Hand-over after the visit to a crop-spraying dealer.

They want the bare frame of a four-rotor spray drone with folding arms. Their growers fly small plots and carry the craft in a van. The dealer fits the rotor units, pump, flight controller and battery. Volume is 3,000 frames a year.

**Load.** 10 litres of spray; take-off mass 25 kg. The 12S battery (50.4 V full) weighs 45 N and measures 200 x 140 x 90 mm. Each arm must bear 150 N of lift at the motor's axis.

**Rotor units.** They clamp round a 40 mm tube. The clamp is 50 mm across and ends flush with the tube; the motor's axis is 27 mm in from that end, and its base 30 mm above the tube's axis. Propellers are 30 inch. Each unit draws 16 A in hover and 24 A for seconds in a climb; the pump draws 1.5 A.

**Size.** Without rotor units, at most 1.2 m square open and 750 mm square folded. One person folds it without tools. Frame mass is 7.5 kg at most.

**Ground.** At least 120 mm clear under the tank and its fitting. It must stand full on a 15 degree bank, and take a level landing at three times its weight.

**Use.** Outdoors, in sun, rain and pesticide, and hosed down daily. The tank is filled from a can, so the opening must be 75 mm or more. A 12 mm hose leaves the tank and 8 mm hoses run to the nozzles. The pilot must see a status light from behind.

**Cost.** Under 170 euros ex works, with tooling written off over three years.

We are an ordinary drone-equipment maker: assembly, machining, sheet metal and printing in house, with outside suppliers for castings, composites, plastics, rubber, extrusions, electronics and finishing.

# The design

**What the arms must carry, and where the rotors go**

At 25 kg each rotor lifts 25 x 9.81 / 4 = 61 N in hover. The 150 N in the brief is therefore a structural case, and it sizes the arm.

Propellers of 762 mm would clear each other with the motors 540 mm from the centre, but their discs would then reach in to 159 mm and blow on the body's edge and the tank's nose. At 708 mm the discs stop 327 mm from the centre, outside body and canopy. The tubes end at 735 mm, which makes the open frame (735 + 20) x 1.414 = 1,068 mm square.

**Folding four long arms into a van**

If the arms fold downward, a landing jolt works in the hinge's own direction and the lock alone resists it. I turn them sideways about vertical pivots, so neither lift nor landing tries to fold them.

A pivot close to the body, say at 200 mm, leaves 535 mm of arm to swing while the next pivot is only about 285 mm away, so the tube sticks out past it. At 326 mm the pivots are 463 mm apart and the swinging part is 409 mm. Each arm then lies along one side and ends at its neighbour's hinge, where a rib stops it and a springy finger catches it. The pivot sits 28 mm beside the arm's axis and the arm turns 138.3 degrees. Folded, the unlocked sleeves reach about 304 mm to each side and the tank's nose 310 mm forward.

At the pivot the lift gives 150 x 0.382 = 57 N m. A latch beside the hinge would leave this on a knuckle 20.4 mm high, or 2.8 kN at its edges. Instead, the fixed half reaches out as a half-round trough, the swinging half lies in it as a 44 mm socket, and a threaded sleeve closes over both. Its cone wedges them together without play, and the hand that turns it is the only tool. The thread is 51 mm with a 4 mm pitch; four and a half turns free it, and it slides the rest of its 48 mm.

The 6 mm pivot screw runs in brass bushes and only guides the swing. A wave washer damps it.

**Arm sections**

The outer arm is bought carbon tube, 40 x 37 mm, as the rotor clamp asks. At the socket's mouth it sees 150 x 0.313 = 47 N m, which over a section modulus of 1,680 mm³ is 28 MPa. It is bonded, and a 4 mm spring pin backs the epoxy.

The inner arm is extruded 6082-T6, 38 mm over the round and 36 mm over four flats. An extrusion gives me ribs inside the flats for M3 threads, which a carbon tube can't hold. At the body's face the moment is 150 x 0.547 = 82 N m, about 50 MPa if I treat it as a plain 38 x 34.8 tube. The sockets in body and hinge are moulded and need draft, and a parallel tube would bear only at their narrow ends. So the flats are milled to the same 0.55 degrees and wedge along their whole length.

**A closed box for the electronics**

Two carbon plates on spacers would be light, but open to spray and slow to assemble. At 3,000 a year a mould pays. The body is one shell in PA6-GF30, 282 x 340 x 68 mm up to its rim, with 2.8 mm walls, ribs beside each arm socket and a central well for the power board. A blue ASA canopy closes it on a sponge gasket; ASA stands the sun. Notches at nose and tail take the same moulded shape, in ASA in front and in clear polycarbonate behind for the status light.

**Stacking tank, battery and legs**

The height adds up from the floor: 161 mm to the outlet fitting, 195 mm of fitting and tank, 5.5 mm to the top of the battery plate, 105.5 mm for the battery, 15 mm of board cover and 40 mm of body. The arms' axes are at 522 mm. With the battery on the tank, both heavy loads stay near the middle.

The tank's main room is about 10 litres by its outside; front snout and sump roughly make up for walls and recesses. Blow moulding would be quicker, but its tool costs more and it thins at corners like these. I choose rotational moulding in HDPE, 3 mm thick, in two cast shells. That mould holds no inserts, so it cores blind pockets and the M4 inserts are pressed in hot. Four M6 bolts hang the tank through steel bushes, which keep their preload off the plastic. The filler is 90 mm, or 86 mm at the strainer's mouth.

The legs are 20 x 1.5 mm tube in 6061-T6, splayed 20 degrees to a 570 mm track. A landing at three times the weight brings 736 N, half of it on each side. With the centre of mass taken 45 mm forward, each front leg bears 368 x (0.5 + 45 / 140) = 302 N. At the socket's mouth the lever is 157 mm, so 47 N m over 375 mm³ gives 126 MPa. The skids are the same tube, 490 mm long. Sockets, hangers, tees and clips all clamp this one diameter.

**Where the cost aim decides**

The sleeve and both tank caps are moulded with plain bores and threaded on a lathe, because unscrewing cores for three tools would weigh heavily on these volumes. Brackets are moulded, flat seals and the controller plate are die cut, and the battery plate is laser cut and bent.

**Current and cables**

With 2 A for the pump and electronics, hover takes 4 x 16 + 2 = 66 A, and a climb 4 x 24 + 2 = 98 A. An AS150U plug on a rear leg feeds the board through AWG8 leads. AWG12 pairs run from the board through the inner tubes, a rubber bung and the hinge bores to the motor seats; their slack for folding lies in the carbon tubes. The pump's lead leaves through a grommet in the rear deck.

**Assembly and service**

Inserts and board go into the body first, then inner tubes, hinges, swinging arms and sleeves. Leg sockets and legs follow, then the plug and the board's cover. The tank is fitted out on the bench and slides up the legs of one side on two hangers; the other two follow. Skids and feet come next, and the canopy last. Six screws open the canopy again, and pulling the plug isolates the craft.

**Check against the brief**

- Open size: met, 1,068 mm of 1,200. Folded: met, about 615 mm square of 750.
- Folding by one person without tools: met, as sleeves and catches work by hand. How tight a sleeve must be to stay closed in flight is to be tested.
- Mass: 6 to 6.6 kg with its wiring by estimate, to be weighed.
- 10 litres: to be tested by filling.
- 150 N an arm: to be tested. I estimate 140 to 165 MPa at the inner tube's open end in the hinge, close to the 170 MPa minimum yield of 6063-T6. This is the weak spot of the arm's tubes; its moulded hinge and sockets still need a sum for warm, wet nylon. An arm that gives way in flight brings down 25 kg, so the inner tube is 6082-T6, whose 250 MPa gives 250 / 165 = 1.5 against yield. It is harder to extrude with thin walls and may cost more.
- Battery: met, with 105.5 mm of height for 90 mm and 206 x 198 mm of plate for 200 x 140 mm.
- Rotor units: they fit the open arm, but stowing isn't shown. The catch drops 5 mm for the 50 mm clamp, yet the clamp's side meets the stop rib 5 mm early, so the rib must be set back by that much, and the head of the cuff screw beside it sunk out of the clamp's way. Larger pods, or mounts that overhang the tube, won't latch; I accept that.
- Propellers: met, 239 mm between discs.
- Current: met down to 42 V, but thinly. The plug is rated at 70 A against 66 A in hover, and the climb's 98 A, under its 140 A peak, is allowed for seconds only. Below 42 V the same 2.9 kW takes more than 70 A, so a full tank on a low pack needs a larger plug, or a voltage limit agreed with the dealer.
- Ground clearance: met, 161 mm to the fitting for 120 mm; the hose must turn away close under it.
- 15 degree bank: met. With the centre of mass taken as high as the arms and 45 mm forward, it tips at 198 / 522, or 21 degrees.
- Landing: the legs hold, with 126 MPa against the 240 MPa yield of 6061-T6. So do the skids: 220 N on a front foot, 160 mm from the tee's bolt, gives 94 MPa; the moulded sockets and tees, the sockets' inserts, and the hangers' friction grip on the legs, are to be tested.
- Filler opening: met, 86 mm for 75 mm. Hoses: met, with a 12 mm push-in outlet and 8 mm clips.
- Status light: met by the tail lens; the dealer fits the light behind it.
- Rain, pesticide and hosing: gaskets, grommets and drains are there; to be tested. Sun: ASA stands it; UV-stabilised grades of the other plastics are still to be specified.
- Cost: not costed; the 170 euros must be checked against suppliers' prices before release. Turned threads, the rotational mould, the shared lens shape and the single leg tube serve it.

design.py (build123d, millimetres) builds the pieces and their assembly, and ends with product, the parts list, where each made piece names the folder of its shop programs. Its other words: bodies: what moves as one, the first standing still; joins: how the copies of a body hold; joints: a tree, each at 0 in the pose drawn; stops: copies that meet at the end of a range; followers: pushed along until they touch; order: each copy with the way it comes from, and how far; show: about six seconds of the product at work; slings: cloth or cord fast to two bodies; limbs: a latch, tab or flap that bends as part of its piece; carries: the load of its use; yearly: how many are made in a year; spec: the ratings, loads, sizes and flows of such a product; tools: tool points with their payload; harnesses: wires and cables with their ends, holds and runs, cut to length. Part 1 of 3:

FILE: design.py
"""Four-arm folding spray drone frame with a 10 litre tank: the bare airframe, without rotor units, spray system, battery and straps."""
import math

from build123d import *


# ---- Layout
ARM_Z, ARM_TIP = 522, 735  # height of the arms' axes; radius of their tips
ARM_ANGLES = (45, 135, 225, 315)
PIVOT_R, PIVOT_Y, FOLD = 326, -28, 138.3  # pivot along and beside the arm; fold angle
TRACK, SKID_Z, LEG_Y, SPLAY = 570, 14, 70, 20
VOLTS, ROTOR_AMPS, CLIMB_AMPS, PUMP_AMPS = 50.4, 16, 24, 1.5  # a full 12S pack; at its nominal 44.4 V, one rotor unit in loaded hover (710 W) and at 1.3 g, and the pump
LITRES, BATTERY_WEIGHT, ROTOR_THRUST, ROTOR_R = 10, 45, 150, 708  # what the frame is rated for; forces in N
DRAFT, RIB_DRAFT, SHUT_OFF = 1, 0.6, 5
M3_CLEAR, M6_CLEAR, M3_INSERT, M3_INSERT_L, TAPPING_PILOT = 3.4, 6.6, 4, 6, 2.4

# ---- Body, about the arms' plane
BODY_PLAN = [(58, -170), (141, -87), (128, 38), (141, 66), (141, 87), (58, 170)]  # right half
NOSE_Y = BODY_PLAN[-1][1]
ARM_FACE = sum(BODY_PLAN[-1]) / math.sqrt(2)
BODY_TOP, BODY_BOTTOM, BODY_WALL = 28, -40, 2.8
BODY_RINGS = [(BODY_BOTTOM, 11, 11), (-24, 0.4, 5.9), (-6, 0.1, 0.1), (0, 0, 0), (BODY_TOP, 0.5, 0.5)]  # z, set-in of the sides, of nose and tail
FLUTES, FLUTE_PITCH, FLUTE_W, FLUTE_TOP, FLUTE_DEEP, FIN_H = 8, 12, 7, -13, 1.3, 3
DECK, TRENCH, RIB = 2.4, 17, 1.3  # deck, trench inside the rim and rib tips
WELL, WELL_WALL, WELL_PORT = 50, 3, 30  # central well, centre to flat
SOCKET_D, CHANNEL = 44.6, 27  # arm sockets and the walls beside them
SEAT_TAPER, SEAT_GRIP = 0.55, 0.04  # of the flats at both ends of an inner tube, which wedge into body and cuff; the press on each
ROOT_SCREWS, ROOT_SEAT = (72, 108, 144), 22.6
CROSS_RIBS, LONG_RIB, RING_RIBS = (72, 90, 108, 126, 144), 14, (90, 126)
WELL_POST, COVER_POST, POST_D, POST_WEB_ANGLES = 44.5, 62, 7.6, (6, 45)
BOARD_SEAT, BOARD_T, BOARD_R = -36, 2, 48.5
CONTROLLER_SEAT, CONTROLLER_W, CONTROLLER_T = 37, 104, 2
CONTROLLER_R, CONTROLLER_SLOT_AT, CONTROLLER_SLOT = 12, (20, 38), (24, 8)
MOTOR_SOCKET_R, AUX_SOCKET_X = 20, 34  # on the board
TERMINAL_Y, TERMINAL_W, TERMINAL_H, RING_LUG_T = 8.5, 9, 7, 1.2  # M5 terminals under it
TERMINAL_PITCH, TERMINAL_PIN, TERMINAL_HOLE = 2.54, 1.13, 1.5  # their sixteen press-fit pins
COVER_H, COVER_T, DRAIN_R, DRAIN_D = 15, 2, 46, 3
LEAD_Y, LEAD_Z, LEAD_NOTCH, TIE_X = 13.5, -7, 9, 86  # where the battery leads leave the cover, and where they are tied to it
SERVICE_AT, SERVICE_HOLE = (-36, 108), 20  # in the rear bay's deck, for the leads of pump, flow meter and radars
COVER_GAP, COVER_GASKET_T = 1.3, 2
LENS_FACE = [(-11, -22), (11, -22), (18, -16), (18, 0), (12, 6), (-12, 6), (-18, 0), (-18, -16)]  # about the body's rim
LENS_NOTCH, LENS_T = (13, 11, 16), 2  # half width above and below, depth

# ---- Canopy, about its rim
GASKET_GAP, GASKET_T, GASKET_W, CANOPY_WALL = 2, 3, 3.2, 2.2
CANOPY_Z = ARM_Z + BODY_TOP + GASKET_GAP
SKIRT_H, BRIM_H, BRIM_IN = 8, 12, 4
CROWN_ROWS = [(-172, 78, 56, 8), (-146, 87, 63, 18), (-108, 95, 72, 28), (-50, 105, 83, 38), (15, 113, 92, 43), (68, 118, 99, 41), (118, 118, 98, 27), (172, 112, 88, 7)]  # y, half width at foot and at ridge, ridge height
CROWN_RISE = 3
CANOPY_SCREWS = [(s * x, y, z) for s in (1, -1) for x, y, z in ((49, -148, 16), (129, -72, 10), (128, 84, 10))]  # z: under the head

# ---- Arm; the hinge's sizes run from the pivot outward
INNER_D, INNER_FLATS, INNER_BORE, INNER_LANDS = 38, 36, 34.8, 31
SCREW_RIB_R, SCREW_RIB_W = 12.5, 6  # a rib inside each flat takes the screws' threads, and keeps their tips off the motor lead
CUFF_START, CUFF_END, CUFF_D, CUFF_SEAT = -61, -10, 44, 23
INNER_START, INNER_END = WELL + WELL_WALL, PIVOT_R + CUFF_END
INNER_ROOT, CUFF_MOUTH = INNER_START + 0.5, PIVOT_R + CUFF_START
CUFF_SCREWS, BLANK_X, BLANK_HOLE = (-51, -23), -37, 8
FLANGE_X, FLANGE_Y, FLANGE_H = (-3, 9), 26, 23.5
LUG_GAP, LUG_PLAN = 10.5, [(-19, -36), (9, -36), (9, 2), (-19, -19)]
LUG_POCKETS = [[(-16.5, -33.5), (-8, -33.5), (-8, -28), (-16.5, -28)], [(-16.5, -26), (-7.5, -26), (-12, -17), (-16.5, -20.5)],
               [(-6, -23.5), (-2, -21), (-2, -9.5), (-10, -15.5)], [(0, -21), (6.5, -23), (6.5, -6), (0, -8)]]
CABLE_BORE, WASHER_GAP = 35, 0.6
PIVOT_D, PIVOT_PLAY, PIVOT_L = 6, 0.01, 45  # ISO 7379 shoulder screw, ground to h8
BUSH_D, BUSH_L, BUSH_FLANGE, BUSH_T = 9, 6, 12, 2
STOP_FACE, STOP_H = (11.5, 15), 4.4  # the rib that a folded tube lies against, from that tube's tip
NUT_SEAT, NUT_WELL = FLANGE_H + 2 * BUSH_T + 0.2 - PIVOT_L, 12.6  # the pivot's nut is sunk in the lower lug, and stops on the shoulder 0.2 short of the bush
LAND_END = 32  # of the land that keeps the sleeve's mouth in its thread
SWING_D, SWING_START, SWING_END, SWING_FLOOR, KNUCKLE_D = 44, 9.3, 69, 3, 13
CONE_START, TROUGH_END, TROUGH_CONE = 47, 52, (24.3, 23.55)
LOCK_THREAD, LOCK_PITCH, LOCK_TURNS, LOCK_CREST, LOCK_PLAY, LOCK_FLANK = 51, 4, 4, 1.3, 0.15, 15  # trapezoidal
LOCK_FIRST, LOCK_RELIEF, LOCK_TRAVEL = 14, (19, 25), 48  # first rib on the trough; relief in the sleeve
SLEEVE_X, SLEEVE_L, SLEEVE_D, SLEEVE_BARREL, SLEEVE_NECK, SLEEVE_FLUTES = 12, 70, 58, 46, 46, 24
SLEEVE_LEAD, TROUGH_LEAD = 1.6, 1  # chamfers that lift a sagging sleeve onto the trough
CARBON_D, CARBON_BORE = 40, 37  # seat of a 40 mm rotor unit
CARBON_START = SWING_START + SWING_FLOOR
CARBON_CORE, CARBON_SEAT, SEAT_CHAMFER = 38.4, CARBON_D + 0.2, 0.4  # the tube's seat as cored, and as bored for the epoxy
ARM_PIN_AT, ARM_PIN_D, ARM_PIN_L = (26, -3.5), 4, 45  # through socket and tube, shut in by the sleeve
BUNG_L, BUNG_GRIP, BUNG_BORE = 9, 0.3, 9.5
MOUNT_D = 50  # a rotor unit stows if its clamp is no thicker, ends with the tube, and carries its motor 27 or more above the tube's axis
CLIP_X, CLIP_W, CLIP_T, CLIP_SCREW_Z, CLIP_SET = sum(FLANGE_X) / 2, 16, 4, 17.5, (MOUNT_D - CARBON_D) / 2
CLIP_TOP = 26.5
FINGER, FINGER_T = [(4, -22), (5.5, -23.5), (19, -25), (30, -16.6), (31, -16.6), (37.5, -20.6)], 3  # upper face: root, dip, catch, lead-in
HOSE_D = 8

# ---- Landing gear; places on a leg run from the skid's axis upward
TUBE_D, TUBE_WALL, SKID_L = 20, 1.5, 490
COS, SIN = math.cos(math.radians(SPLAY)), math.sin(math.radians(SPLAY))
LEG_TOP = (ARM_Z + BODY_BOTTOM - SKID_Z) / COS
LEG_START, LEG_END, LEG_BOLT = 13, LEG_TOP - 5.5, LEG_TOP - 18
CLIP_AT, HANGER_AT, HOLDER_AT = 144, 352, 444
COLLAR_D, COLLAR_BORE, SLIT, EAR_X, EAR_D, EAR_SEAT = 25, 20.1, 1.5, 14.5, 9.4, 3.5
BOLT_SEAT = 12.3
SOCKET_L, SOCKET_COLLAR, SOCKET_EAR, SOCKET_T = 39, 28, -32, 4
SOCKET_RIB_X, SOCKET_RIB_H = -21, 14  # the rib across the flange
SOCKET_FLANGE = [(-33, 0), (-32, -24), (2, -24), (16.5, -10), (17, 0), (16.5, 10), (2, 24), (-32, 24)]
SOCKET_SCREWS = [(x, y) for x in (-27, -5) for y in (-19, 19)]
TEE_H, TEE_W, TEE_EARS = 40, 30, (23, 34)
HANGER_L, HANGER_EARS, TAB_T, TAB_W = 28, (-7, 7), 4, 17
LEG_CLIP_L, LEG_HOSE_X = 24, 24.5
FOOT_L, FOOT_END = 56, 5
PLUG_X, PLUG_W, PLUG_H, PLUG_L, PLUG_SCREW, HOLDER_W = -22, 12, 25, 26, 17, 18  # AS150U in its holder
HOLDER_EARS, HOLDER_GAP = (2, -10), 7  # its clamp screws, and the gap through which the leads come out

# ---- Tank, about the middle of its top
TANK_Z, TANK_WALL, TANK_R, TANK_BLEND, SUMP_R = 356, 3, 7, 3, 6
TANK_SECTION = [(145, 0), (158, -36), (157, -52), (94, -118), (40, -131)]  # x, z of the right half
TANK_PROFILE = [(-177, 0), (-175, -131), (95, -113), (150, -68), (148, 0)]  # y, z
TANK_CORNERS = [((98, -176, 0), (130, -175, -77), (134, -114, 0)), ((98, 148, 0), (140, 98, 0), (122, 150, -68))]
FILLER_Y, SNOUT_R = -241, 69
SNOUT_PROFILE = [(-320, 0), (-320, -30), (FILLER_Y, -92), (-150, -114), (-150, 0)]
SUMP_SECTION = [(52, -80), (44, -166)]
SUMP_PROFILE = [(-205, -80), (-205, -166), (-115, -166), (40, -105), (40, -80)]
NECK_D, NECK_H, NECK_HOLE = 110, 22, 90
NECK_PITCH, NECK_RIB, NECK_CREST, NECK_FLANK = 6, 2.4, 2.2, 15  # the thread of both necks
FILLER_PLAY, OUTLET_PLAY, FLANK_PLAY = 0.7, 0.35, 0.15  # a side: the necks shrink freely, and hold their diameter to 1%
FILLER_FIRST, OUTLET_FIRST, NECK_TURNS = 8, 2.5, 2  # where it starts
CAP_RELIEF = (1.5, 7.5)  # in both caps, from the seal's seat
OUTLET_Y, OUTLET_D, OUTLET_Z, OUTLET_HOLE = -157, 34, -183, 24
TANK_BOLT_X, LEDGE, RECESS_X, RECESS_W = 133, 21, 120, 30
SPACER_D = 10  # the bush through each ledge
NUT_FLATS, NUT_L, NUT_THREAD, NUT_R = 7, 12, 10, 1.5  # blind M4 inserts
BOSS_BLEND, BOSS_WEB = 1, 10  # of the melt between an insert and the walls
RADAR_PAD = [(s * x, z) for s in (1, -1) for x, z in ((38.5, -127), (36, -153))]
REAR_PAD, PUMP_PAD, PAD_X = (-16, -54), (0.25, 0.75), 35  # heights; shares of the rear bevel
PUMP_LEAD_END = (-80, 170, -65)  # where the lead hangs behind the tank
SEAL_T, SEAL_GAP, CAP_SEAL_T, CAP_SEAL_GAP = 2, 1.6, 3, 2  # the outlet's rubber and the filler's sponge, free and squeezed
STRAINER_DEEP, STRAINER_WALL = 36, 1.5
CAP_D, CAP_T, CAP_START, CAP_LUGS = 120, 2.5, 7, 4
CAP_RINGS = (51, 28)  # radii of the beads on its top
CAP_TOP = NECK_H + CAP_SEAL_GAP + CAP_T
BUTTON_D = 30
VENT_BOSS, VENT_STEM, VENT_H, VENT_HOLE = 14, 9, 3, 3  # passes the pump's 5 litres a minute
STRAP_W, STRAP_T, STRAP_R = 15, 2, 65
OUTLET_CAP_D, OUTLET_CAP_H = 44, 17
CARTRIDGE_D, CARTRIDGE_L, CARTRIDGE_SEAT = 19, 14, 6
PLATE_W, PLATE_Y, PLATE_T, PLATE_LIP, PLATE_TAB = 201, (-120, 88), 1.5, 8, (32, 22, 118)
PLATE_SCREWS, KNOB_Y = [(x, y) for x in (-90, 90) for y in (-109, 78)], 101
CHEVRONS, CHEVRON_PITCH, CHEVRON, CHEVRON_W = 9, 19.5, ((19, 71), (48, 46)), 6
STRAP_ROWS, STRAP_SLOT = (-86, -15, 56), (40, 4.5)
STRAP_SLOTS = [(x, y) for x in (-78, -68, 68, 78) for y in STRAP_ROWS]
PLATE_GAP, BEARER = 4, (186, 28)  # room for the straps under the plate, and the ribs that carry it between them

# ---- Standard screws: head diameter, head height, key
CAP_HEADS = {3: (5.5, 3, 2.5), 6: (10, 6, 5)}
BUTTON_HEADS = {3: (5.7, 1.65, 2), 4: (7.6, 2.2, 2.5), 5: (9.5, 2.75, 3)}
LOCKNUTS = {3: (5.5, 2.4, 4), 5: (8, 4.7, 6.2), 6: (10, 5.2, 7)}  # flats, hexagon, whole height
M6_WASHER_T = 1.6

CUT = Mode.SUBTRACT
X, Y, Z = Vector(1, 0, 0), Vector(0, 1, 0), Vector(0, 0, 1)
LOCK_AXIS = Plane((0, 0, 0), -Y, X)  # along the arm, seen from a hinge
LEVEL = Rot(0, SPLAY, 0)  # the horizontal, seen from a leg


# ---------------------------------------------------------------- Features
def slope(length, angle=DRAFT):
    return length * math.tan(math.radians(angle))


def outline(points, plane=Plane.XY, radius=0):
    """A closed sketch through the points, with rounded corners."""
    if sum(a[0] * b[1] - a[1] * b[0] for a, b in zip(points, points[1:] + points[:1])) < 0:
        points = points[::-1]
    with BuildSketch(plane) as sketch:
        Polygon(*points, align=None)
        if radius:
            fillet(sketch.vertices(), radius)
    return sketch.sketch


def oblong(x0, x1, y0, y1):
    return [(x0, y0), (x1, y0), (x1, y1), (x0, y1)]


def both_sides(half):
    return half + [(-x, y) for x, y in half[::-1]]


def regular(flat, sides, turn=0):
    """Corners of a regular polygon whose sides lie at the distance flat from its centre."""
    r = flat / math.cos(math.pi / sides)
    return [(r * math.cos(a), r * math.sin(a)) for a in (math.radians(turn) + (2 * k + 1) * math.pi / sides for k in range(sides))]


def set_in(points, by):
    """An anticlockwise outline with its sides moved inward, all alike or each by its own amount."""
    by = by if isinstance(by, list) else [by] * len(points)
    lines = []
    for (x0, y0), (x1, y1), d in zip(points, points[1:] + points[:1], by):
        length = math.hypot(x1 - x0, y1 - y0)
        a, b = (y0 - y1) / length, (x1 - x0) / length
        lines.append((a, b, a * x0 + b * y0 + d))
    return [((c * e - b * f) / (a * e - b * d), (a * f - c * d) / (a * e - b * d)) for (a, b, c), (d, e, f) in zip(lines[-1:] + lines, lines)]


def faceted(*levels):
    """A loft with plane facets through (z, outline) levels."""
    rings = [[(x, y, z) for x, y in points] for z, points in levels]
    sides = [[a[k - 1], a[k], b[k], b[k - 1]] for a, b in zip(rings, rings[1:]) for k in range(len(a))]
    return Solid(Shell([Face(Wire.make_polygon(p)) for p in (rings[0][::-1], *sides, rings[-1])])).fix()


def drafted(sketch, up, down=0, plane=Plane.XY, taper=DRAFT, mode=Mode.ADD):
    """Extrudes a sketch from its parting plane with draft, one way or both."""
    solid = Solid.extrude_taper(sketch.face(), Z * up, taper)
    if down:
        solid = solid.fuse(Solid.extrude_taper(sketch.face(), Z * down, taper).mirror(Plane.XY))
    add(plane * solid, mode=mode)


def turned(profile, plane=Plane.XY, mode=Mode.ADD):
    """Revolves (radius, height) points about the plane's normal."""
    revolve(outline(profile, Plane(plane.origin, plane.x_dir, -plane.y_dir)), Axis(plane.origin, plane.z_dir), mode=mode)


def pin(at, way, d, length, taper=0):
    """A round boss or hole of diameter d at its start; it narrows with a positive taper."""
    plane = Plane(at, z_dir=way)
    return Solid.make_cone(d / 2, d / 2 - slope(length, taper), length, plane) if taper else Solid.make_cylinder(d / 2, length, plane)


def block(x0, x1, y0, y1, z0, z1):
    return Solid.make_box(x1 - x0, y1 - y0, z1 - z0, Plane((x0, y0, z0)))


def thread_turns(root, crest, width, flank, pitch, first, turns, play=0):
    """The turns of a coarse thread about Z, the first from that height on +X; with play, the groove that they run in."""
    root, crest, tip = root - 0.3, crest + play, width / 2 + min(play, FLANK_PLAY)
    foot = tip + slope(crest - root, flank)
    section = outline([(root, -foot), (crest, -tip), (crest, tip), (root, foot)], Plane.XZ)
    turn = Solid.sweep(section.face(), Edge.make_helix(pitch, pitch, crest), is_frenet=True)
    return [Pos(0, 0, first + k * pitch) * turn for k in range(turns)]


def seat(at, way):
    """The place of a screw, nut or insert that stands on a face."""
    return Plane(at, z_dir=way).location


def cross(r):
    return [(r, 0), (0, r), (-r, 0), (0, -r)]


# ---------------------------------------------------------------- Body
def body_plan(sides=0, ends=None):
    return set_in(both_sides(BODY_PLAN), ([sides] * (len(BODY_PLAN) - 1) + [sides if ends is None else ends]) * 2)


def flats_taper(start, mouth, end, grip=0):
    """A square taper along X that has the size of an inner tube's flats at a socket's mouth."""
    way = math.copysign(1, mouth - start)
    return Plane((mouth, 0, 0), Y, X * way) * faceted(*[(z, regular(INNER_FLATS / 2 - grip + slope(z, SEAT_TAPER), 4)) for z in (way * (start - mouth), way * (end - mouth))])


def tube_socket(start, mouth):
    """The room for an inner tube along X. Its four flats bear on the tube's from end to end; the arcs between them stand clear."""
    way = math.copysign(1, mouth - start)
    return pin(X * start, X * way, INNER_D + 0.3, abs(mouth - start) + 1, -RIB_DRAFT) & flats_taper(start - way, mouth, mouth + 2 * way, SEAT_GRIP)


def insert_hole(at, way, depth):
    """The 4 mm hole that an M3 heat-set insert asks for, cored on below it."""
    return pin(at, way, M3_INSERT + 0.06, depth, RIB_DRAFT)


def rib_grid(tip, root, bays):
    """Ribs from their tips to their roots: a ladder along each socket and a web between them. With bays the deck stays clear fore and aft."""
    lines = [(a, (WELL - 6, y), (ARM_FACE, y)) for a in ARM_ANGLES for y in (-CHANNEL, -LONG_RIB, LONG_RIB, CHANNEL)]
    lines += [(a, (r, -CHANNEL), (r, CHANNEL)) for a in ARM_ANGLES for r in CROSS_RIBS]
    for a in (0, 90, 180, 270):
        if bays and a % 180:
            y, r = (abs(v) for v in CANOPY_SCREWS[0][:2])
            lines += [(a, (r, -y), (r, y)), (a, (r, y), (NOSE_Y, y)), (a, (r, -y), (NOSE_Y, -y))]
            continue
        lines.append((a, (RING_RIBS[0] if bays else WELL, 0), (NOSE_Y, 0)))
        for r in RING_RIBS[:2 if a % 180 else 1]:
            y = slope(r, 22.5)
            lines += [(a, (r, -y), (r, y)), (a + 45, (r, -y), (r, -CHANNEL)), (a - 45, (r, CHANNEL), (r, y))]
    widths = [(tip, RIB / 2), (root, RIB / 2 + slope(abs(tip - root), RIB_DRAFT))]
    return [Rot(0, 0, a) * faceted(*[(z, oblong(p[0], q[0], p[1] - w, q[1] + w) if p[1] == q[1] else oblong(p[0] - w, q[0] + w, p[1] - slope(w, 22.5), q[1] + slope(w, 22.5)))
                                     for z, w in sorted(widths)]) for a, p, q in lines]


def leg_screw_points():
    return [(s * (TRACK / 2 - LEG_TOP * SIN + x), leg + y) for s in (1, -1) for leg in (LEG_Y, -LEG_Y) for x, y in SOCKET_SCREWS]


def leg_insert_depth(x, y):
    """A leg socket's boss is cored up to the deck, or to the arm socket above it."""
    aside = abs(abs(x) - abs(y)) / math.sqrt(2)
    return -BODY_BOTTOM - 1.5 - math.sqrt(max(SOCKET_D ** 2 / 4 - aside ** 2, 0))


def canopy_posts():
    return [(x, y, BODY_TOP + GASKET_GAP + z - CANOPY_WALL) for x, y, z in CANOPY_SCREWS]


def make_body():
    top, bottom, floor = BODY_TOP + 1, BODY_BOTTOM - 1, BODY_BOTTOM + BODY_WALL
    arms = [Rot(0, 0, a) for a in ARM_ANGLES]
    sockets = [arm * pin((ARM_FACE, 0, 0), -X, SOCKET_D, ARM_FACE - WELL, 0.3) for arm in arms]
    well_wall = faceted((bottom, regular(INNER_START - 0.5, 8)), (0, regular(INNER_START, 8)), (top, regular(INNER_START - 0.35, 8)))
    corners = [arm * faceted(*[(z, oblong(WELL - 6, INNER_START + ahead, -CHANNEL, CHANNEL)) for z, ahead in ((bottom, -0.3), (0, 0.2), (top, -0.15))]) for arm in arms]
    with BuildPart() as upper_cells:
        add(faceted((floor, body_plan(12.4, 13)), *[(z, body_plan(a + BODY_WALL, b + BODY_WALL)) for z, a, b in BODY_RINGS[1:3]], (top, body_plan(BODY_WALL - 0.3))))
        add(faceted((bottom, body_plan(TRENCH - 0.5)), (DECK / 2, body_plan(TRENCH))), mode=CUT)
        channel = oblong(WELL - 6, NOSE_Y, -CHANNEL - 2, CHANNEL + 2)
        add([arm * faceted((bottom, set_in(channel, -0.5)), (DECK / 2, channel)) for arm in arms], mode=CUT)
        add([well_wall, *sockets], mode=CUT)
        add(corners, mode=CUT)
        add(rib_grid(top, bottom, bays=True), mode=CUT)
        # Posts for the canopy; those that stand in the trench are tied to its inner wall
        web = faceted((bottom, oblong(-POST_D, 0, -2.4, 2.4)), (DECK / 2, oblong(-POST_D, 0, -1.9, 1.9)))
        posts = [pin((x, y, top), -Z, POST_D + 0.2, top - bottom, -RIB_DRAFT) for x, y, _ in CANOPY_SCREWS if x > 0]
        posts += [Pos(x, y) * Rot(0, 0, a) * web for (x, y, _), a in zip(CANOPY_SCREWS[1:], POST_WEB_ANGLES)]
        add(posts + [post.mirror(Plane.YZ) for post in posts], mode=CUT)
        add([arm * pin((r, 0, top), -Z, 10.5, top, -DRAFT) for arm in arms for r in ROOT_SCREWS], mode=CUT)
    with BuildPart() as lower_cells:
        add(faceted((bottom, body_plan(TRENCH + 1.8)), (-DECK / 2, body_plan(TRENCH + 2.3))))
        channel = oblong(WELL - 6, ARM_FACE - 3, 0.2 - CHANNEL, CHANNEL - 0.2)
        add([arm * faceted((bottom, channel), (-DECK / 2, set_in(channel, 0.5))) for arm in arms])
        add([well_wall, *sockets], mode=CUT)
        add(corners, mode=CUT)
        add(rib_grid(bottom, 0, bays=False), mode=CUT)
        add([arm * pin((r, 0, bottom), Z, 10.5, -bottom, -DRAFT) for arm in arms for r in ROOT_SCREWS], mode=CUT)
        add([pin((x, y, bottom), Z, POST_D + 0.6, -bottom, -RIB_DRAFT) for x, y in leg_screw_points() + cross(COVER_POST)], mode=CUT)
        ties = [oblong(*sorted((x, x + math.copysign(POST_D, x))), y - 2.6, y + 2.6) for x, y in leg_screw_points() if abs(x) > 2 * y > 0]
        add([faceted((bottom, tie), (0, set_in(tie, -0.45))) for tie in ties], mode=CUT)
    with BuildPart() as body:
        add(faceted(*[(z, body_plan(a, b)) for z, a, b in BODY_RINGS]))
        add([cell for cell in upper_cells.solids() + lower_cells.solids() if cell.volume > 60], mode=CUT)
        # Central well, with four posts: the board hangs under them and the controller plate lies on them
        add(faceted((bottom, regular(WELL + 0.5, 8)), (0, regular(WELL, 8)), (top, regular(WELL + 0.35, 8))), mode=CUT)
        with PolarLocations(WELL_POST, 4):
            add([pin((0, 0, 0), Z * z, POST_D + 0.6, abs(z), RIB_DRAFT) for z in (BOARD_SEAT, CONTROLLER_SEAT)])
            drafted(outline(oblong(2, WELL - WELL_POST + 1.5, -1.2, 1.2)), BODY_TOP, -BOARD_SEAT - 2, taper=RIB_DRAFT)
        add([pin(p, -Z, POST_D - 0.4, p[2] - BODY_TOP + 1, -RIB_DRAFT) for p in canopy_posts()])
        # Holes for inserts and tapping screws, cored on below them
        inserts = [(p, -Z, p[2] - 3) for p in canopy_posts()] + [((x, y, CONTROLLER_SEAT), -Z, CONTROLLER_SEAT + 7) for x, y in cross(WELL_POST)]
        inserts += [((x, y, BODY_BOTTOM), Z, leg_insert_depth(x, y)) for x, y in leg_screw_points()]
        add([insert_hole(*hole) for hole in inserts], mode=CUT)
        add([pin((x, y, z), Z, TAPPING_PILOT, 25, RIB_DRAFT) for r, z in ((WELL_POST, BOARD_SEAT), (COVER_POST, BODY_BOTTOM)) for x, y in cross(r)], mode=CUT)
        add([pin((x, y, DECK), -Z, 4.4, 15, DRAFT) for x, y in cross(COVER_POST)], mode=CUT)
        add([pin((x, y, 0), -Z, 4.2, -bottom, -RIB_DRAFT) for x, y, _ in CANOPY_SCREWS if abs(x) > abs(y)], mode=CUT)
        add(pin((*SERVICE_AT, -DECK), Z, SERVICE_HOLE, 2 * DECK), mode=CUT)
        # Arm sockets, their ports into the well, and screws from above and below
        add([arm * tube_socket(INNER_ROOT, ARM_FACE) for arm in arms], mode=CUT)
        add([arm * pin((WELL - 1, 0, 0), X, WELL_PORT, 6, -DRAFT) for arm in arms], mode=CUT)
        add([arm * pin((r, 0, s * ROOT_SEAT), -Z * s, M3_CLEAR + 0.2, 6, DRAFT) for arm in arms for r in ROOT_SCREWS for s in (1, -1)], mode=CUT)
        add([arm * pin((r, 0, s * ROOT_SEAT), Z * s, 6.6, 20, -RIB_DRAFT) for arm in arms for r in ROOT_SCREWS for s in (1, -1)], mode=CUT)
        # Nose and tail: a notch for the cover, and a grille of flutes and fins in the chin
        above, below, deep = LENS_NOTCH
        notch = outline(both_sides([(below, BODY_TOP - deep), (above, BODY_TOP), (above, top)]), Plane.XZ.offset(NOSE_Y - 5))
        chin = [(z, FLUTE_DEEP - NOSE_Y + BODY_RINGS[0][2] * (z - BODY_RINGS[2][0]) / (BODY_BOTTOM - BODY_RINGS[2][0]), w) for z, w in ((bottom, FLUTE_W / 2 + 0.5), (FLUTE_TOP, FLUTE_W / 2))]
        flute = faceted(*[(z, oblong(-w, w, -NOSE_Y - 1, y)) for z, y, w in chin])
        cuts = [Solid.extrude(notch.face(), -Y * 6), *[Pos((k - (FLUTES - 1) / 2) * FLUTE_PITCH, 0) * flute for k in range(FLUTES)]]
        add([Rot(0, 0, a) * cut for a in (0, 180) for cut in cuts], mode=CUT)
        foot, head = BODY_RINGS[0][2] - NOSE_Y, chin[1][1] - FLUTE_DEEP
        fin = faceted((BODY_BOTTOM, oblong(-1, 1, foot - FIN_H, foot + 1)), (FLUTE_TOP, oblong(-1.4, 1.4, head + 0.1, head + 1)))
        add([Rot(0, 0, a) * Pos((k - FLUTES / 2) * FLUTE_PITCH, 0) * fin for a in (0, 180) for k in range(FLUTES + 1)])
    return body.part


def canopy_form(wall):
    """The canopy's outside, or with a wall the room under it: a low brim and a crown that rises toward the tail."""
    with BuildPart() as form:
        for y, foot, ridge, high in CROWN_ROWS:
            lean = (foot - ridge) / max(high - BRIM_H, 16)
            side = wall * math.hypot(1, lean)
            toe, edge = ridge + lean * (high - 2) - side, ridge + lean * wall - side
            with BuildSketch(Plane.XZ.offset(-y)) as section:
                with BuildLine():
                    Polyline((-edge, high - wall), (-toe, 2), (toe, 2), (edge, high - wall))
                    ThreePointArc((edge, high - wall), (0, high + CROWN_RISE - wall), (-edge, high - wall))
                make_face()
                fillet(section.vertices().group_by(Axis.Y)[-1], 6 - wall)
        loft()
        corners = both_sides([BODY_PLAN[k] for k in (0, 1, 4, 5)])
        add(faceted((SKIRT_H, set_in(corners, 2.5 + 1.5 * wall)), (SKIRT_H + 45, set_in(corners, 52 + 1.5 * wall))), mode=Mode.INTERSECT)
        brim = faceted((-wall, body_plan(wall)), (SKIRT_H - 0.4 * wall, body_plan(wall + 0.3)), (BRIM_H - wall, body_plan(BRIM_IN + 0.4 * wall)))
        add(brim.fillet(3.5 - wall, [e for e in brim.edges() if e.center().Z > 1]))
    return form.part


def make_canopy():
    outside = canopy_form(0)
    with BuildPart() as room:
        add(canopy_form(CANOPY_WALL))
        add([pin((x, y, z - CANOPY_WALL), Z, 10, 12, -2) for x, y, z in CANOPY_SCREWS], mode=CUT)
    with BuildPart() as canopy:
        add(outside)
        add(room.part, mode=CUT)
        add([pin(p, Z, 6.7, 12, -2) for p in CANOPY_SCREWS], mode=CUT)
        add([pin(p, -Z, M3_CLEAR + 0.6, CANOPY_WALL) for p in CANOPY_SCREWS], mode=CUT)
    return canopy.part


def gasket_ring(edge, thickness):
    """A self-adhesive sponge ring"""
    with BuildPart() as gasket:
        extrude(outline(edge), thickness)
        extrude(outline(set_in(edge, GASKET_W)), thickness, mode=CUT)
    return gasket.part


def make_canopy_gasket():
    return gasket_ring(body_plan(0.2), GASKET_T)


def make_cover_gasket():
    return gasket_ring(regular(INNER_START - 0.2, 8), COVER_GASKET_T)


def make_lens():
    """Nose cover and tail lens. Z points out of the body's wall, which stands in the groove between face and back flange."""
    above, below, deep = LENS_NOTCH
    neck = set_in(both_sides([(below, -deep), (above, 0)]), [0.1, 0, 0.1, 0])
    back = -BODY_WALL - 0.1
    with BuildPart() as lens:
        extrude(outline(LENS_FACE, radius=3), LENS_T, taper=25)
        extrude(outline(set_in(LENS_FACE, 4), Plane.XY.offset(LENS_T), 2), 0.6, taper=25)
        extrude(outline(neck), back)
        extrude(outline(set_in(neck, [-2.5, 0, -2.5, 0]), Plane.XY.offset(back)), -1.5)
        add(faceted((back - 1.5, set_in(neck, 1.6)), (0, set_in(neck, 1.8))), mode=CUT)
    return lens.part


def make_controller_plate():
    """Takes the buyer's flight controller; signal leads rise through its slots"""
    with BuildPart() as plate:
        with BuildSketch():
            RectangleRounded(CONTROLLER_W, CONTROLLER_W, CONTROLLER_R)
            with Locations(*cross(WELL_POST)):
                Circle(M3_CLEAR / 2, mode=CUT)
            with GridLocations(2 * CONTROLLER_SLOT_AT[0], 2 * CONTROLLER_SLOT_AT[1], 2, 2):
                SlotOverall(*CONTROLLER_SLOT, mode=CUT)
        extrude(amount=CONTROLLER_T)
    return plate.part


def make_power_board():
    """The 12S distribution board"""
    with BuildPart() as board:
        extrude(outline(regular(BOARD_R, 8)), BOARD_T)
        with Locations(*cross(WELL_POST)):
            Hole(1.6)
        with Locations((0, TERMINAL_Y), (0, -TERMINAL_Y)), GridLocations(TERMINAL_PITCH, TERMINAL_PITCH, 4, 4):
            Hole(TERMINAL_HOLE / 2)
    return board.part


def lead_notch(width, start, end):
    """A U about a battery lead, open toward the cover's rim; the lead runs along X."""
    x, y, _ = (X * width / 2).rotate(Axis.Z, -SHUT_OFF)
    rim = x + slope(width - y, SHUT_OFF)
    with BuildPart() as notch:
        with BuildSketch(Plane.YZ.offset(start)):
            with BuildLine():
                Polyline((x, y), (rim, width), (-rim, width), (-x, y))
                ThreePointArc((-x, y), (0, -width / 2), (x, y))
            make_face()
        extrude(amount=end - start)
        split(bisect_by=Plane.XY.offset(-COVER_GAP - LEAD_Z), keep=Keep.BOTTOM)
    return notch.part


def lead_exits():
    """The middle of the cover's wall at the red lead and at the black one."""
    return [Pos(INNER_START - 0.5 - COVER_T / 2, s * LEAD_Y, LEAD_Z) for s in (1, -1)]


def make_board_cover():
    """A drained tray that shuts the well from below. The pads on its ears set the gasket's squeeze, and one ear runs on to carry the leads over the battery"""
    rim = regular(INNER_START - 0.3, 8)
    half = [(COVER_POST, -5), (TIE_X - 14, -5), (TIE_X - 6, -LEAD_Y - 3), (TIE_X + 6, -LEAD_Y - 3)]
    bridge = half + [(x, -y) for x, y in half[::-1]]
    with BuildPart() as cover:
        add(faceted((-COVER_H, set_in(rim, 0.5)), (-COVER_GAP, rim)))
        with PolarLocations(COVER_POST, 4):
            drafted(outline(oblong(-14, 5.5, -6, 6), radius=4), COVER_T, plane=Plane(-Z * COVER_GAP, X, -Z))
            add(pin((0, 0, 0), -Z, POST_D, COVER_GAP, -DRAFT))
        add(faceted((-COVER_GAP - COVER_T, set_in(bridge, slope(COVER_T))), (-COVER_GAP, bridge)))
        add(faceted((COVER_T - COVER_H, set_in(rim, COVER_T + 0.4)), (-COVER_GAP, set_in(rim, COVER_T))), mode=CUT)
        # A rib keeps the two ring lugs apart
        drafted(outline(oblong(-TERMINAL_W, 3 * TERMINAL_W, -0.8, 0.8)), COVER_H - 2 * COVER_T, plane=Plane.XY.offset(COVER_T - COVER_H), taper=RIB_DRAFT)
        add([place * lead_notch(LEAD_NOTCH, -COVER_T, COVER_T) for place in lead_exits()], mode=CUT)
        with Locations(*cross(COVER_POST), *[(TIE_X, s * (LEAD_Y - 4.5)) for s in (1, -1)]):
            Hole(M3_CLEAR / 2)
        with PolarLocations(DRAIN_R, 4, 45):
            Hole(DRAIN_D / 2)
    return cover.part


# ---------------------------------------------------------------- Arm
def inner_bore(grown=0):
    with BuildSketch() as bore:
        Circle(INNER_BORE / 2 + grown)
        Rectangle(INNER_LANDS + 2 * grown, INNER_LANDS + 2 * grown, mode=Mode.INTERSECT)
        with PolarLocations(SCREW_RIB_R + SCREW_RIB_W / 2, 4):
            RectangleRounded(SCREW_RIB_W - 2 * grown, SCREW_RIB_W - 2 * grown, 0.8 - grown, mode=CUT)
    return bore.sketch


def inner_section():
    bore = inner_bore()
    with BuildSketch() as section:
        Circle(INNER_D / 2)
        Rectangle(INNER_FLATS, INNER_FLATS, mode=Mode.INTERSECT)
        add(bore, mode=CUT)
    return section.sketch


def inner_tube_taps():
    """Each M3 hole: its place along the arm, and the side that it opens to."""
    return [(r, way) for r in ROOT_SCREWS for way in (Z, -Z)] + [(PIVOT_R + x, way) for x in CUFF_SCREWS for way in (Z, Y, -Y, -Z)]


def make_inner_tube():
    with BuildPart() as tube:
        extrude(Plane.YZ.offset(INNER_ROOT) * inner_section(), INNER_END - INNER_ROOT)
        add(flats_taper(INNER_ROOT - 1, ARM_FACE, INNER_END + 1), mode=Mode.INTERSECT)
        add(flats_taper(INNER_END + 1, CUFF_MOUTH, INNER_ROOT - 1), mode=Mode.INTERSECT)
        add([pin((r, 0, 0), way, 3, INNER_D) for r, way in inner_tube_taps()], mode=CUT)
        add(pin((PIVOT_R + BLANK_X, 0, 0), Z, BLANK_HOLE, INNER_D), mode=CUT)
    return tube.part


def make_lead_bung():
    """Shuts the inner tube at the hinge and grips the motor lead; its web is left whole, and can be pierced for the rotor unit's signal lead"""
    r, section = BUNG_BORE / 2, inner_bore(BUNG_GRIP)
    with BuildPart() as bung:
        extrude(section, -BUNG_L)
        turned([(0, -BUNG_L), (SCREW_RIB_R - 0.3, -BUNG_L), (INNER_D / 2, 4 - BUNG_L), (INNER_D / 2, 0), (0, 0)], mode=Mode.INTERSECT)
        add(pin((0, 0, 0), Z, CABLE_BORE, 2))
        turned([(0, -BUNG_L), (r + 1, -BUNG_L), (r, 1 - BUNG_L), (r, 0.5), (r + 1.5, 2), (0, 2)], mode=CUT)
        turned(oblong(r + 3, SCREW_RIB_R - 2, -BUNG_L, 0), mode=CUT)
    return bung.part


def make_root_collar():
    with BuildPart() as collar:
        turned([(0, 0), (24, 0), (24, 2), (23, 3), (22, 3), (21.8, 6), (20.8, 7), (0, 7)])
        with BuildSketch():
            Circle(INNER_D / 2 - 0.5)
            Rectangle(INNER_FLATS - 1, INNER_FLATS - 1, mode=Mode.INTERSECT)
        extrude(amount=7, mode=CUT)
    return collar.part


def lock_thread(first, turns, play=0):
    return thread_turns(TROUGH_CONE[0], LOCK_THREAD / 2, LOCK_CREST, LOCK_FLANK, LOCK_PITCH, first, turns, play)


def trough_seat(x):
    """A point of the slight taper on which the swinging half lies in the trough, as (radius, x)."""
    return SWING_D / 2 - slope(TROUGH_END - x, RIB_DRAFT), x


def hinge_window(reach):
    """The gap between the lugs, in which the knuckle swings."""
    return block(-7.5, FLANGE_X[1] + 1, -reach, -12, -LUG_GAP, LUG_GAP) + block(-11, 0, -reach, -CUFF_D / 2 - 0.5, -LUG_GAP, LUG_GAP)


def hinge_side_pockets(side, reach):
    """Pockets in the web behind the knuckle (side -1) and in the clip's seat (side 1), down to the round wall inside."""
    x0, x1, high, floor = (-16.8, -13.2, 9.5, CUFF_D + 0.4) if side < 0 else (-0.5, 6.5, 12.5, CABLE_BORE + 5)
    cells = [oblong(x0, x1, z, z + high) for z in (-1 - high, 1)]
    return [Plane((0, 0, 0), X, Y * side) * faceted((10, cell), (reach, set_in(cell, -slope(reach - 10, RIB_DRAFT)))) - pin(X * CUFF_START, X, floor, 100) for cell in cells]


def fold_stop():
    """The plan of the rib on a cuff, whose face lies along the next arm's tube when that is folded."""
    folded = Pos(-PIVOT_R, 0) * Rot(0, 0, 90) * Pos(PIVOT_R, PIVOT_Y) * Rot(0, 0, -FOLD)
    near, far = ((folded * Pos(ARM_TIP - PIVOT_R - back, -PIVOT_Y - CARBON_D / 2)).position for back in STOP_FACE)
    return [(near.X, INNER_D / 2), (near.X, near.Y), (far.X, far.Y), (far.X - 8, INNER_D / 2)]


def make_fixed_hinge():
    back, front = FLANGE_X
    with BuildPart() as pockets:
        add([faceted((LUG_GAP + 2.5, set_in(p, 0.2)), (FLANGE_H + 1, p)) for p in LUG_POCKETS + [oblong(back + 2.5, front - 2.5, -3.5, 10)]])
        add(pin((CUFF_START, 0, 0), X, CUFF_D + 0.4, CUFF_END + 2.5 - CUFF_START), mode=CUT)
        add(pin((CUFF_END, 0, 0), X, CABLE_BORE + 5, 30), mode=CUT)
        mirror(about=Plane.XY)
        add(pin((0, PIVOT_Y, -LUG_GAP), -Z, NUT_WELL + 3.6, FLANGE_H, DRAFT), mode=CUT)
    with BuildPart() as hinge:
        # Threaded trough, with the cone that the sleeve wedges onto the swinging half
        turned([trough_seat(front - 1), (TROUGH_CONE[0], front - 1), (TROUGH_CONE[0], CONE_START), (TROUGH_CONE[1], TROUGH_END),
                (TROUGH_CONE[1] - TROUGH_LEAD, TROUGH_END + SLEEVE_LEAD), trough_seat(TROUGH_END + SLEEVE_LEAD)], LOCK_AXIS)
        for turn in lock_thread(LOCK_FIRST - LOCK_PITCH / 2, LOCK_TURNS):
            add(LOCK_AXIS * turn.split(Plane.YZ, Keep.BOTTOM))
        split(bisect_by=Plane.XZ.offset(-1), keep=Keep.BOTTOM)
        # Cuff, flange and lugs
        turned([(0, CUFF_START), (CUFF_D / 2 + 0.8, CUFF_START), (CUFF_D / 2 + 0.8, CUFF_START + 3), (CUFF_D / 2, CUFF_START + 4), (CUFF_D / 2, 0), (0, 0)], Plane.YZ)
        drafted(outline(oblong(back, front, -20, FLANGE_Y + 1)), FLANGE_H, FLANGE_H, taper=RIB_DRAFT)
        drafted(outline(LUG_PLAN, radius=5), FLANGE_H, FLANGE_H, taper=RIB_DRAFT)
        split(bisect_by=Plane.XZ.offset(-FLANGE_Y))
        add([pin(X * x + way * CUFF_SEAT, -way, 7, 4, -5) for x in CUFF_SCREWS for way in (Z, -Z)])
        for way in (Y, -Y):
            with BuildSketch(Plane(X * sum(CUFF_SCREWS) / 2 + way * (CUFF_SEAT - 4), X, way)):
                SlotCenterToCenter(CUFF_SCREWS[1] - CUFF_SCREWS[0], 7.7)
            extrude(amount=4, taper=5)
        drafted(outline(fold_stop()), STOP_H / 2, STOP_H / 2, taper=RIB_DRAFT)
        add(pin((BLANK_X, 0, CUFF_SEAT), -Z, 14, 4, -5))
        add(pockets.part, mode=CUT)
        add([hinge_window(40), *hinge_side_pockets(-1, 40), *hinge_side_pockets(1, 40)], mode=CUT)
        # Bores and holes
        add(tube_socket(CUFF_END, CUFF_START), mode=CUT)
        add(pin((CUFF_START, 0, 0), X, INNER_D + 2.2, 2.5, 45), mode=CUT)
        add(pin((CUFF_END, 0, 0), X, CABLE_BORE, front - CUFF_END, -RIB_DRAFT), mode=CUT)
        add([pin((x, 0, 0), way, M3_CLEAR - 0.4, CUFF_SEAT, -RIB_DRAFT) for x in CUFF_SCREWS for way in (Z, Y, -Y, -Z)], mode=CUT)
        add(pin((BLANK_X, 0, CUFF_SEAT), -Z, BLANK_HOLE, 8, RIB_DRAFT), mode=CUT)
        add([pin((0, PIVOT_Y, -FLANGE_H), Z, BUSH_D, 2 * FLANGE_H), pin((0, PIVOT_Y, NUT_SEAT), -Z, NUT_WELL, FLANGE_H, -DRAFT)], mode=CUT)
        add([insert_hole((CLIP_X, FLANGE_Y, s * CLIP_SCREW_Z), -Y, 14) for s in (1, -1)], mode=CUT)
    return hinge.part


def knuckle_grooves(reach):
    return [block(-KNUCKLE_D, SWING_START - 2, -reach, -18.5, z - 1.3, z + 1.3) - block(-5, 5, PIVOT_Y, 0, -LUG_GAP, LUG_GAP) - pin((0, PIVOT_Y, -LUG_GAP), Z, 10, 2 * LUG_GAP)
            for z in (-5.3, 0.3, 5.9)]


def cable_lead_in():
    """Breaks the edge of the swinging half's bore, where the motor lead slides in."""
    return pin((SWING_START, 0, 0), X, CABLE_BORE + 2.4, 1.5, 45).split(Plane.XZ.offset(14), Keep.BOTTOM)


def swing_hinge_blank():
    """As moulded: the tube's seat is cored small."""
    r = KNUCKLE_D / 2
    with BuildSketch() as knuckle:
        with Locations((0, PIVOT_Y)):
            Circle(r)
        Polygon((1.5, PIVOT_Y - r + 0.2), (SWING_START, PIVOT_Y - 3), (SWING_START, -24), (SWING_START + 12, -22), (SWING_START + 16, -17), (SWING_START - 2, -15), (-2.5, PIVOT_Y + r - 0.6), align=None)
    with BuildPart() as hinge:
        # Half a land and half a cone, opposite the trough's: the sleeve closes on both halves alike
        land, tip, root = *TROUGH_CONE, CARBON_D / 2 + 1
        turned([(root, SWING_START + 1), (land, SWING_START + 2.5), (land, LAND_END), (root, LAND_END + 3)], Plane.YZ)
        turned([(root, CONE_START - 6), (land, CONE_START - 3), (land, CONE_START), (tip, TROUGH_END), (root, TROUGH_END + 2)], Plane.YZ)
        split(bisect_by=Plane.XZ)
        drafted(knuckle.sketch, LUG_GAP, LUG_GAP - WASHER_GAP)
        turned([(land + 1.5, SWING_START), (40, SWING_START), (40, SWING_END), (land, SWING_END), (land, SWING_START + 0.5)], Plane.YZ, CUT)
        turned([(0, SWING_START), trough_seat(SWING_START), trough_seat(TROUGH_END), (SWING_D / 2, SWING_END - 2), (SWING_D / 2 - 0.5, SWING_END), (0, SWING_END)], Plane.YZ)
        add(pin((CARBON_START, 0, 0), X, CARBON_CORE, SWING_END, -RIB_DRAFT), mode=CUT)
        add(pin((CARBON_START, 0, 0), -X, CABLE_BORE, 10, DRAFT), mode=CUT)
        add([*knuckle_grooves(40), cable_lead_in()], mode=CUT)
    return hinge.part


def make_swing_hinge():
    r, blank = CARBON_SEAT / 2, swing_hinge_blank()
    with BuildPart() as hinge:
        add(blank)
        turned([(0, CARBON_START), (r, CARBON_START), (r, SWING_END - SEAT_CHAMFER), (r + SEAT_CHAMFER, SWING_END), (0, SWING_END)], Plane.YZ, CUT)
        with Locations((0, PIVOT_Y)):
            Hole(PIVOT_D / 2)
        with Locations(ARM_PIN_AT):
            Hole(ARM_PIN_D / 2)
    return hinge.part


def make_pivot_bush():
    r, bore = BUSH_D / 2 + 0.03, PIVOT_D / 2
    with BuildPart() as bush:
        turned([(bore, BUSH_T), (BUSH_FLANGE / 2, BUSH_T), (BUSH_FLANGE / 2, 0), (r, 0), (r, 1 - BUSH_L), (r - 0.4, -BUSH_L), (bore, -BUSH_L)])
    return bush.part


def sleeve_blank(bore):
    """The sleeve without its thread, for a bore of (radius, height) points from the cone to the mouth."""
    r, neck = SLEEVE_D / 2, SLEEVE_NECK / 2
    with BuildPart() as sleeve:
        turned([(r, 0), (r - slope(SLEEVE_BARREL), SLEEVE_BARREL), (r - 2, SLEEVE_BARREL + 8), (neck + 1.2, SLEEVE_L - 8), (neck + 0.2, SLEEVE_L - 7),
                (neck, SLEEVE_L - 0.6), (neck - 0.6, SLEEVE_L), (CARBON_D / 2 + 0.25, SLEEVE_L), (CARBON_D / 2 + 0.4, SLEEVE_L - 9), (SWING_D / 2 + 0.3, SLEEVE_L - 12),
                (TROUGH_CONE[1] - 0.3, SLEEVE_BARREL), (TROUGH_CONE[1], TROUGH_END - SLEEVE_X), *bore])
        add(pin((0, 0, 0), Z, 2 * (TROUGH_CONE[0] + LOCK_PLAY + SLEEVE_LEAD), 2 * SLEEVE_LEAD, 45), mode=CUT)
        with PolarLocations(r + 1.8, SLEEVE_FLUTES, 180 / SLEEVE_FLUTES):
            add(pin((0, 0, 4), (-slope(1, 1.3), 0, 1), 5, SLEEVE_L), mode=CUT)
    return sleeve.part


def make_lock_sleeve():
    """The thread is turned, not moulded on an unscrewing core, and so ends in a relief"""
    bore, relief, (start, end) = TROUGH_CONE[0] + LOCK_PLAY, LOCK_THREAD / 2 + 2 * LOCK_PLAY, LOCK_RELIEF
    blank = sleeve_blank([(bore, CONE_START - SLEEVE_X - 1), (bore, end), (relief, end), (relief, start), (bore, start - relief + bore), (bore, 0)])
    with BuildPart() as sleeve:
        add(blank)
        for turn in lock_thread(LOCK_FIRST - SLEEVE_X - 1.5 * LOCK_PITCH, LOCK_TURNS + 2, LOCK_PLAY):
            add(Rot(0, 0, 90) * Pos(0, 0, LOCK_PITCH / 4) * turn, mode=CUT)
    return sleeve.part


def make_carbon_tube():
    with BuildPart() as tube:
        with BuildSketch():
            Circle(CARBON_D / 2)
            Circle(CARBON_BORE / 2, mode=CUT)
        extrude(amount=ARM_TIP - PIVOT_R - CARBON_START)
        add(pin((ARM_PIN_AT[1], -CARBON_D, ARM_PIN_AT[0] - CARBON_START), Y, ARM_PIN_D, 2 * CARBON_D), mode=CUT)
    return tube.part


def clip_slots(length):
    """The screws' slots, by which the catch is let down from the bare tube to a rotor unit's clamp"""
    with BuildPart() as slots:
        with BuildSketch(Plane.YZ.offset(CLIP_T + 0.5)):
            with Locations(*[(s * CLIP_SCREW_Z + CLIP_SET / 2 - 0.5, 0) for s in (1, -1)]):
                SlotCenterToCenter(CLIP_SET + 1, M3_CLEAR)
        extrude(amount=-length)
    return slots.solids()


def make_stowage_clip():
    """A bar with a springy finger: the tip of the next arm rides over its catch. X points away from the hinge, Y up."""
    under = [(x, z - FINGER_T) for x, z in FINGER]
    side = [(0, CLIP_TOP), (0, -FLANGE_H), (CLIP_T / 2, under[1][1] + 0.6), *under[1:], *FINGER[::-1], (CLIP_T, CLIP_TOP)]
    edge = set_in(side, slope(CLIP_W / 2, RIB_DRAFT))
    with BuildPart() as clip:
        add(faceted((-CLIP_W / 2, edge), (0, side), (CLIP_W / 2, edge)))
        add(clip_slots(2 * CLIP_T), mode=CUT)
    return clip.part

def make_arm_hose_clip():
    """Takes the 8 mm nozzle hose under the cuff. Y points away from the cuff."""
    jaw = [(5.4, 0), (5.8, 7.6), (5, 11.4), (4, 11.4), (3.4, 10.2), (HOSE_D / 2 + 0.1, 7.6), (3.2, 4.8), (3.2, 2)]
    with BuildPart() as clip:
        drafted(outline(both_sides(jaw)), 4, 4, taper=RIB_DRAFT)
        add(pin((0, -1, 0), Y, M3_CLEAR, 4), mode=CUT)
    return clip.part


def make_blanking_plug():
    """Shuts the hole for an aerial's lead; its bead springs out inside the tube."""
    r, bead = BLANK_HOLE / 2 + 0.15, SCREW_RIB_R - CUFF_SEAT
    with BuildPart() as plug:
        turned([(0, 2.2), (5.5, 2), (6.5, 1.2), (6.5, 0), (r, 0), (r, bead), (r + 0.4, bead - 0.4), (r - 0.8, bead - 2), (0, bead - 2)])
    return plug.part


# ---------------------------------------------------------------- Landing gear: Z runs up the leg, X outward
def pinch_ears(side, heights):
    """Ears across a collar's slit: a counterbore toward +Y, a nut trap toward -Y."""
    for z in heights:
        add([pin((side * EAR_X, 0, z), way, EAR_D, 6.5, 2) for way in (Y, -Y)])
        add(pin((side * EAR_X, -EAR_SEAT, z), Y, M3_CLEAR, 2 * EAR_SEAT), mode=CUT)
        add(pin((side * EAR_X, EAR_SEAT, z), Y, 5.9, 10, -DRAFT), mode=CUT)
        add(Plane((side * EAR_X, -EAR_SEAT, z), Z, -Y) * faceted((0, regular(2.85, 6, 30)), (10, regular(3, 6, 30))), mode=CUT)


def slit(side, z0, z1, reach=40):
    return block(*sorted((0, side * reach)), -SLIT / 2, SLIT / 2, z0, z1)


def collar(z0, z1, d=COLLAR_D):
    r = d / 2
    turned([(0, z0), (r - 0.6, z0), (r, z0 + 0.6), (r, z1 - 0.6), (r - 0.6, z1), (0, z1)])


def leg_bore(mouth, end):
    """The seat of a 20 mm tube, with a lead-in at its mouth."""
    r = COLLAR_BORE / 2
    turned([(0, mouth), (r + 0.5, mouth), (r, mouth + math.copysign(0.5, end - mouth)), (r, end), (0, end)], mode=CUT)


def bolt_seats(z):
    """Flat seats for a cross bolt's head and nut."""
    add([pin(Z * z + way * BOLT_SEAT, -way, 8, 3, -5) for way in (Y, -Y)])
    add([pin(Z * z + way * BOLT_SEAT, way, 9.5, 3, -5) for way in (Y, -Y)], mode=CUT)


def make_leg_socket():
    level, bolt = Plane(LEVEL), LEG_BOLT - LEG_TOP
    with BuildPart() as flange:
        extrude(outline(SOCKET_FLANGE, radius=3), -2 * SOCKET_T)
        crown = SOCKET_T + slope(SOCKET_SCREWS[-1][1], RIB_DRAFT)
        extrude(outline([(-30, 0), (-30, slope(30, RIB_DRAFT) - crown), (0, -crown), (30, slope(30, RIB_DRAFT) - crown), (30, 0)], Plane.YZ), 40, both=True, mode=Mode.INTERSECT)
        middle, end = (oblong(SOCKET_RIB_X - w, SOCKET_RIB_X + w, -deep, -1) for w, deep in ((1.6, SOCKET_RIB_H), (1.3, SOCKET_T + 2)))
        edge = SOCKET_FLANGE[-1][1] - 1
        add(Plane.XZ * faceted((-edge, end), (0, middle), (edge, end)))
    with BuildPart() as socket:
        collar(-SOCKET_L, 8, SOCKET_COLLAR)
        drafted(outline([(-28, 9), (-12, -24), (-12, 9)]), 1.5, 1.5, Plane.XZ)
        add(LEVEL * flange.part)
        split(bisect_by=level, keep=Keep.BOTTOM)
        bolt_seats(bolt)
        pinch_ears(-1, [SOCKET_EAR])
        leg_bore(-SOCKET_L, LEG_END - LEG_TOP)
        add(pin(Z * (LEG_END - LEG_TOP), Z, TUBE_D - 2 * TUBE_WALL, 20, DRAFT), mode=CUT)
        add(slit(-1, -SOCKET_L, SOCKET_EAR + 6), mode=CUT)
        add(pin((0, -BOLT_SEAT, bolt), Y, M3_CLEAR, 2 * BOLT_SEAT), mode=CUT)
        add([LEVEL * pin((x, y, 0), -Z, M3_CLEAR, SOCKET_T) for x, y in SOCKET_SCREWS], mode=CUT)
    return socket.part


def make_leg():
    with BuildPart() as leg:
        turned(oblong(TUBE_D / 2 - TUBE_WALL, TUBE_D / 2, LEG_START, LEG_END))
        add(pin((0, -TUBE_D, LEG_BOLT), Y, M3_CLEAR, 2 * TUBE_D), mode=CUT)
    return leg.part


def make_skid():
    with BuildPart() as skid:
        turned(oblong(TUBE_D / 2 - TUBE_WALL, TUBE_D / 2, -SKID_L / 2, SKID_L / 2), Plane.ZX)
        add([pin((-TUBE_D, y, 0), X, M3_CLEAR, 2 * TUBE_D) for y in (LEG_Y, -LEG_Y)], mode=CUT)
    return skid.part


def make_skid_tee():
    """The skid runs along X."""
    r, bore, half = COLLAR_D / 2 + 0.2, COLLAR_BORE / 2, TEE_W / 2
    with BuildPart() as tee:
        collar(4, TEE_H)
        turned([(0, -half), (r - 0.6, -half), (r, 0.6 - half), (r, half - 0.6), (r - 0.6, half), (0, half)], Plane.YZ)
        bolt_seats(0)
        pinch_ears(-1, TEE_EARS)
        leg_bore(TEE_H, LEG_START)
        add(pin(Z * LEG_START, -Z, TUBE_D - 2 * TUBE_WALL, LEG_START, DRAFT), mode=CUT)
        add([pin((0, 0, 0), way, 2 * bore, half, -RIB_DRAFT) for way in (X, -X)], mode=CUT)
        add(slit(-1, LEG_START + 3, TEE_H), mode=CUT)
        add(pin(-Y * BOLT_SEAT, Y, M3_CLEAR, 2 * BOLT_SEAT), mode=CUT)
    return tee.part


def hanger_tab():
    """The top of a hanger's tab, on the tank bolt's axis."""
    return LEVEL * Pos(TANK_BOLT_X - TRACK / 2 + HANGER_AT * SIN, 0, TANK_Z - LEDGE - SKID_Z - HANGER_AT * COS)


def hanger_pocket(depth):
    """The room for the bolt's head and washer, between the two webs under the tab."""
    room = oblong(-12, 23, -6.3, 6.3)
    return hanger_tab() * faceted((-depth, [(x + slope(depth - TAB_T, SPLAY), y) for x, y in set_in(room, -slope(depth - TAB_T))]), (-TAB_T, room))


def make_tank_hanger():
    tab = hanger_tab()
    with BuildPart() as hanger:
        drafted(outline([(-9, 1), (-9, -TAB_T), (-5, -8), (27, -13), (27, 1)], radius=1), TAB_W / 2, TAB_W / 2, Plane(tab * Plane.XZ.location))
        add(tab * block(-10, 30, -TAB_W, TAB_W, 0, 2), mode=CUT)
        collar(-HANGER_L / 2 - 10, HANGER_L / 2)
        pinch_ears(1, HANGER_EARS)
        leg_bore(-HANGER_L / 2 - 10, HANGER_L / 2)
        add(slit(1, -HANGER_L, HANGER_L), mode=CUT)
        add([hanger_pocket(20), tab * pin(Z, -Z, M6_CLEAR, 10)], mode=CUT)
    return hanger.part


def make_leg_hose_clip():
    with BuildPart() as clip:
        collar(-LEG_CLIP_L / 2, LEG_CLIP_L / 2)
        add(pin((LEG_HOSE_X, 0, -3), Z, HOSE_D + 4, 6))
        drafted(outline(oblong(EAR_X, LEG_HOSE_X, -2.8, 2.8)), 3, 3, Plane.XZ)
        pinch_ears(1, [0])
        leg_bore(-LEG_CLIP_L / 2, LEG_CLIP_L / 2)
        add([pin((LEG_HOSE_X, 0, -3), Z, HOSE_D, 6), slit(1, -LEG_CLIP_L, LEG_CLIP_L)], mode=CUT)
    return clip.part


def make_plug_holder():
    """Holds the battery plug on a rear leg"""
    window = oblong(PLUG_X - PLUG_W / 2 - 0.1, PLUG_X + PLUG_W / 2 + 0.1, -PLUG_H / 2 - 0.1, PLUG_H / 2 + 0.1)
    half, low = HOLDER_W / 2, HOLDER_EARS[1] - 7
    with BuildPart() as holder:
        collar(low, half)
        drafted(outline(set_in(window, -2.4), radius=2), half, half, Plane.XZ)
        drafted(outline(oblong(PLUG_X, 0, 1 - half, half - 1)), 2, 2, Plane.XZ)
        add([pin((PLUG_X, 0, s * PLUG_SCREW), way, 7, half, DRAFT) for s in (1, -1) for way in (Y, -Y)])
        pinch_ears(1, HOLDER_EARS)
        leg_bore(low, half)
        add(slit(1, low, half), mode=CUT)
        for opening in (window, oblong(PLUG_X - PLUG_W, PLUG_X, -HOLDER_GAP / 2, HOLDER_GAP / 2)):
            add(Plane.XZ * faceted((-half, set_in(opening, -0.15)), (0, opening), (half, set_in(opening, -0.15))), mode=CUT)
        add([pin((PLUG_X, 0, s * PLUG_SCREW), way, TAPPING_PILOT - 0.2, half, -DRAFT) for s in (1, -1) for way in (Y, -Y)], mode=CUT)
    return holder.part
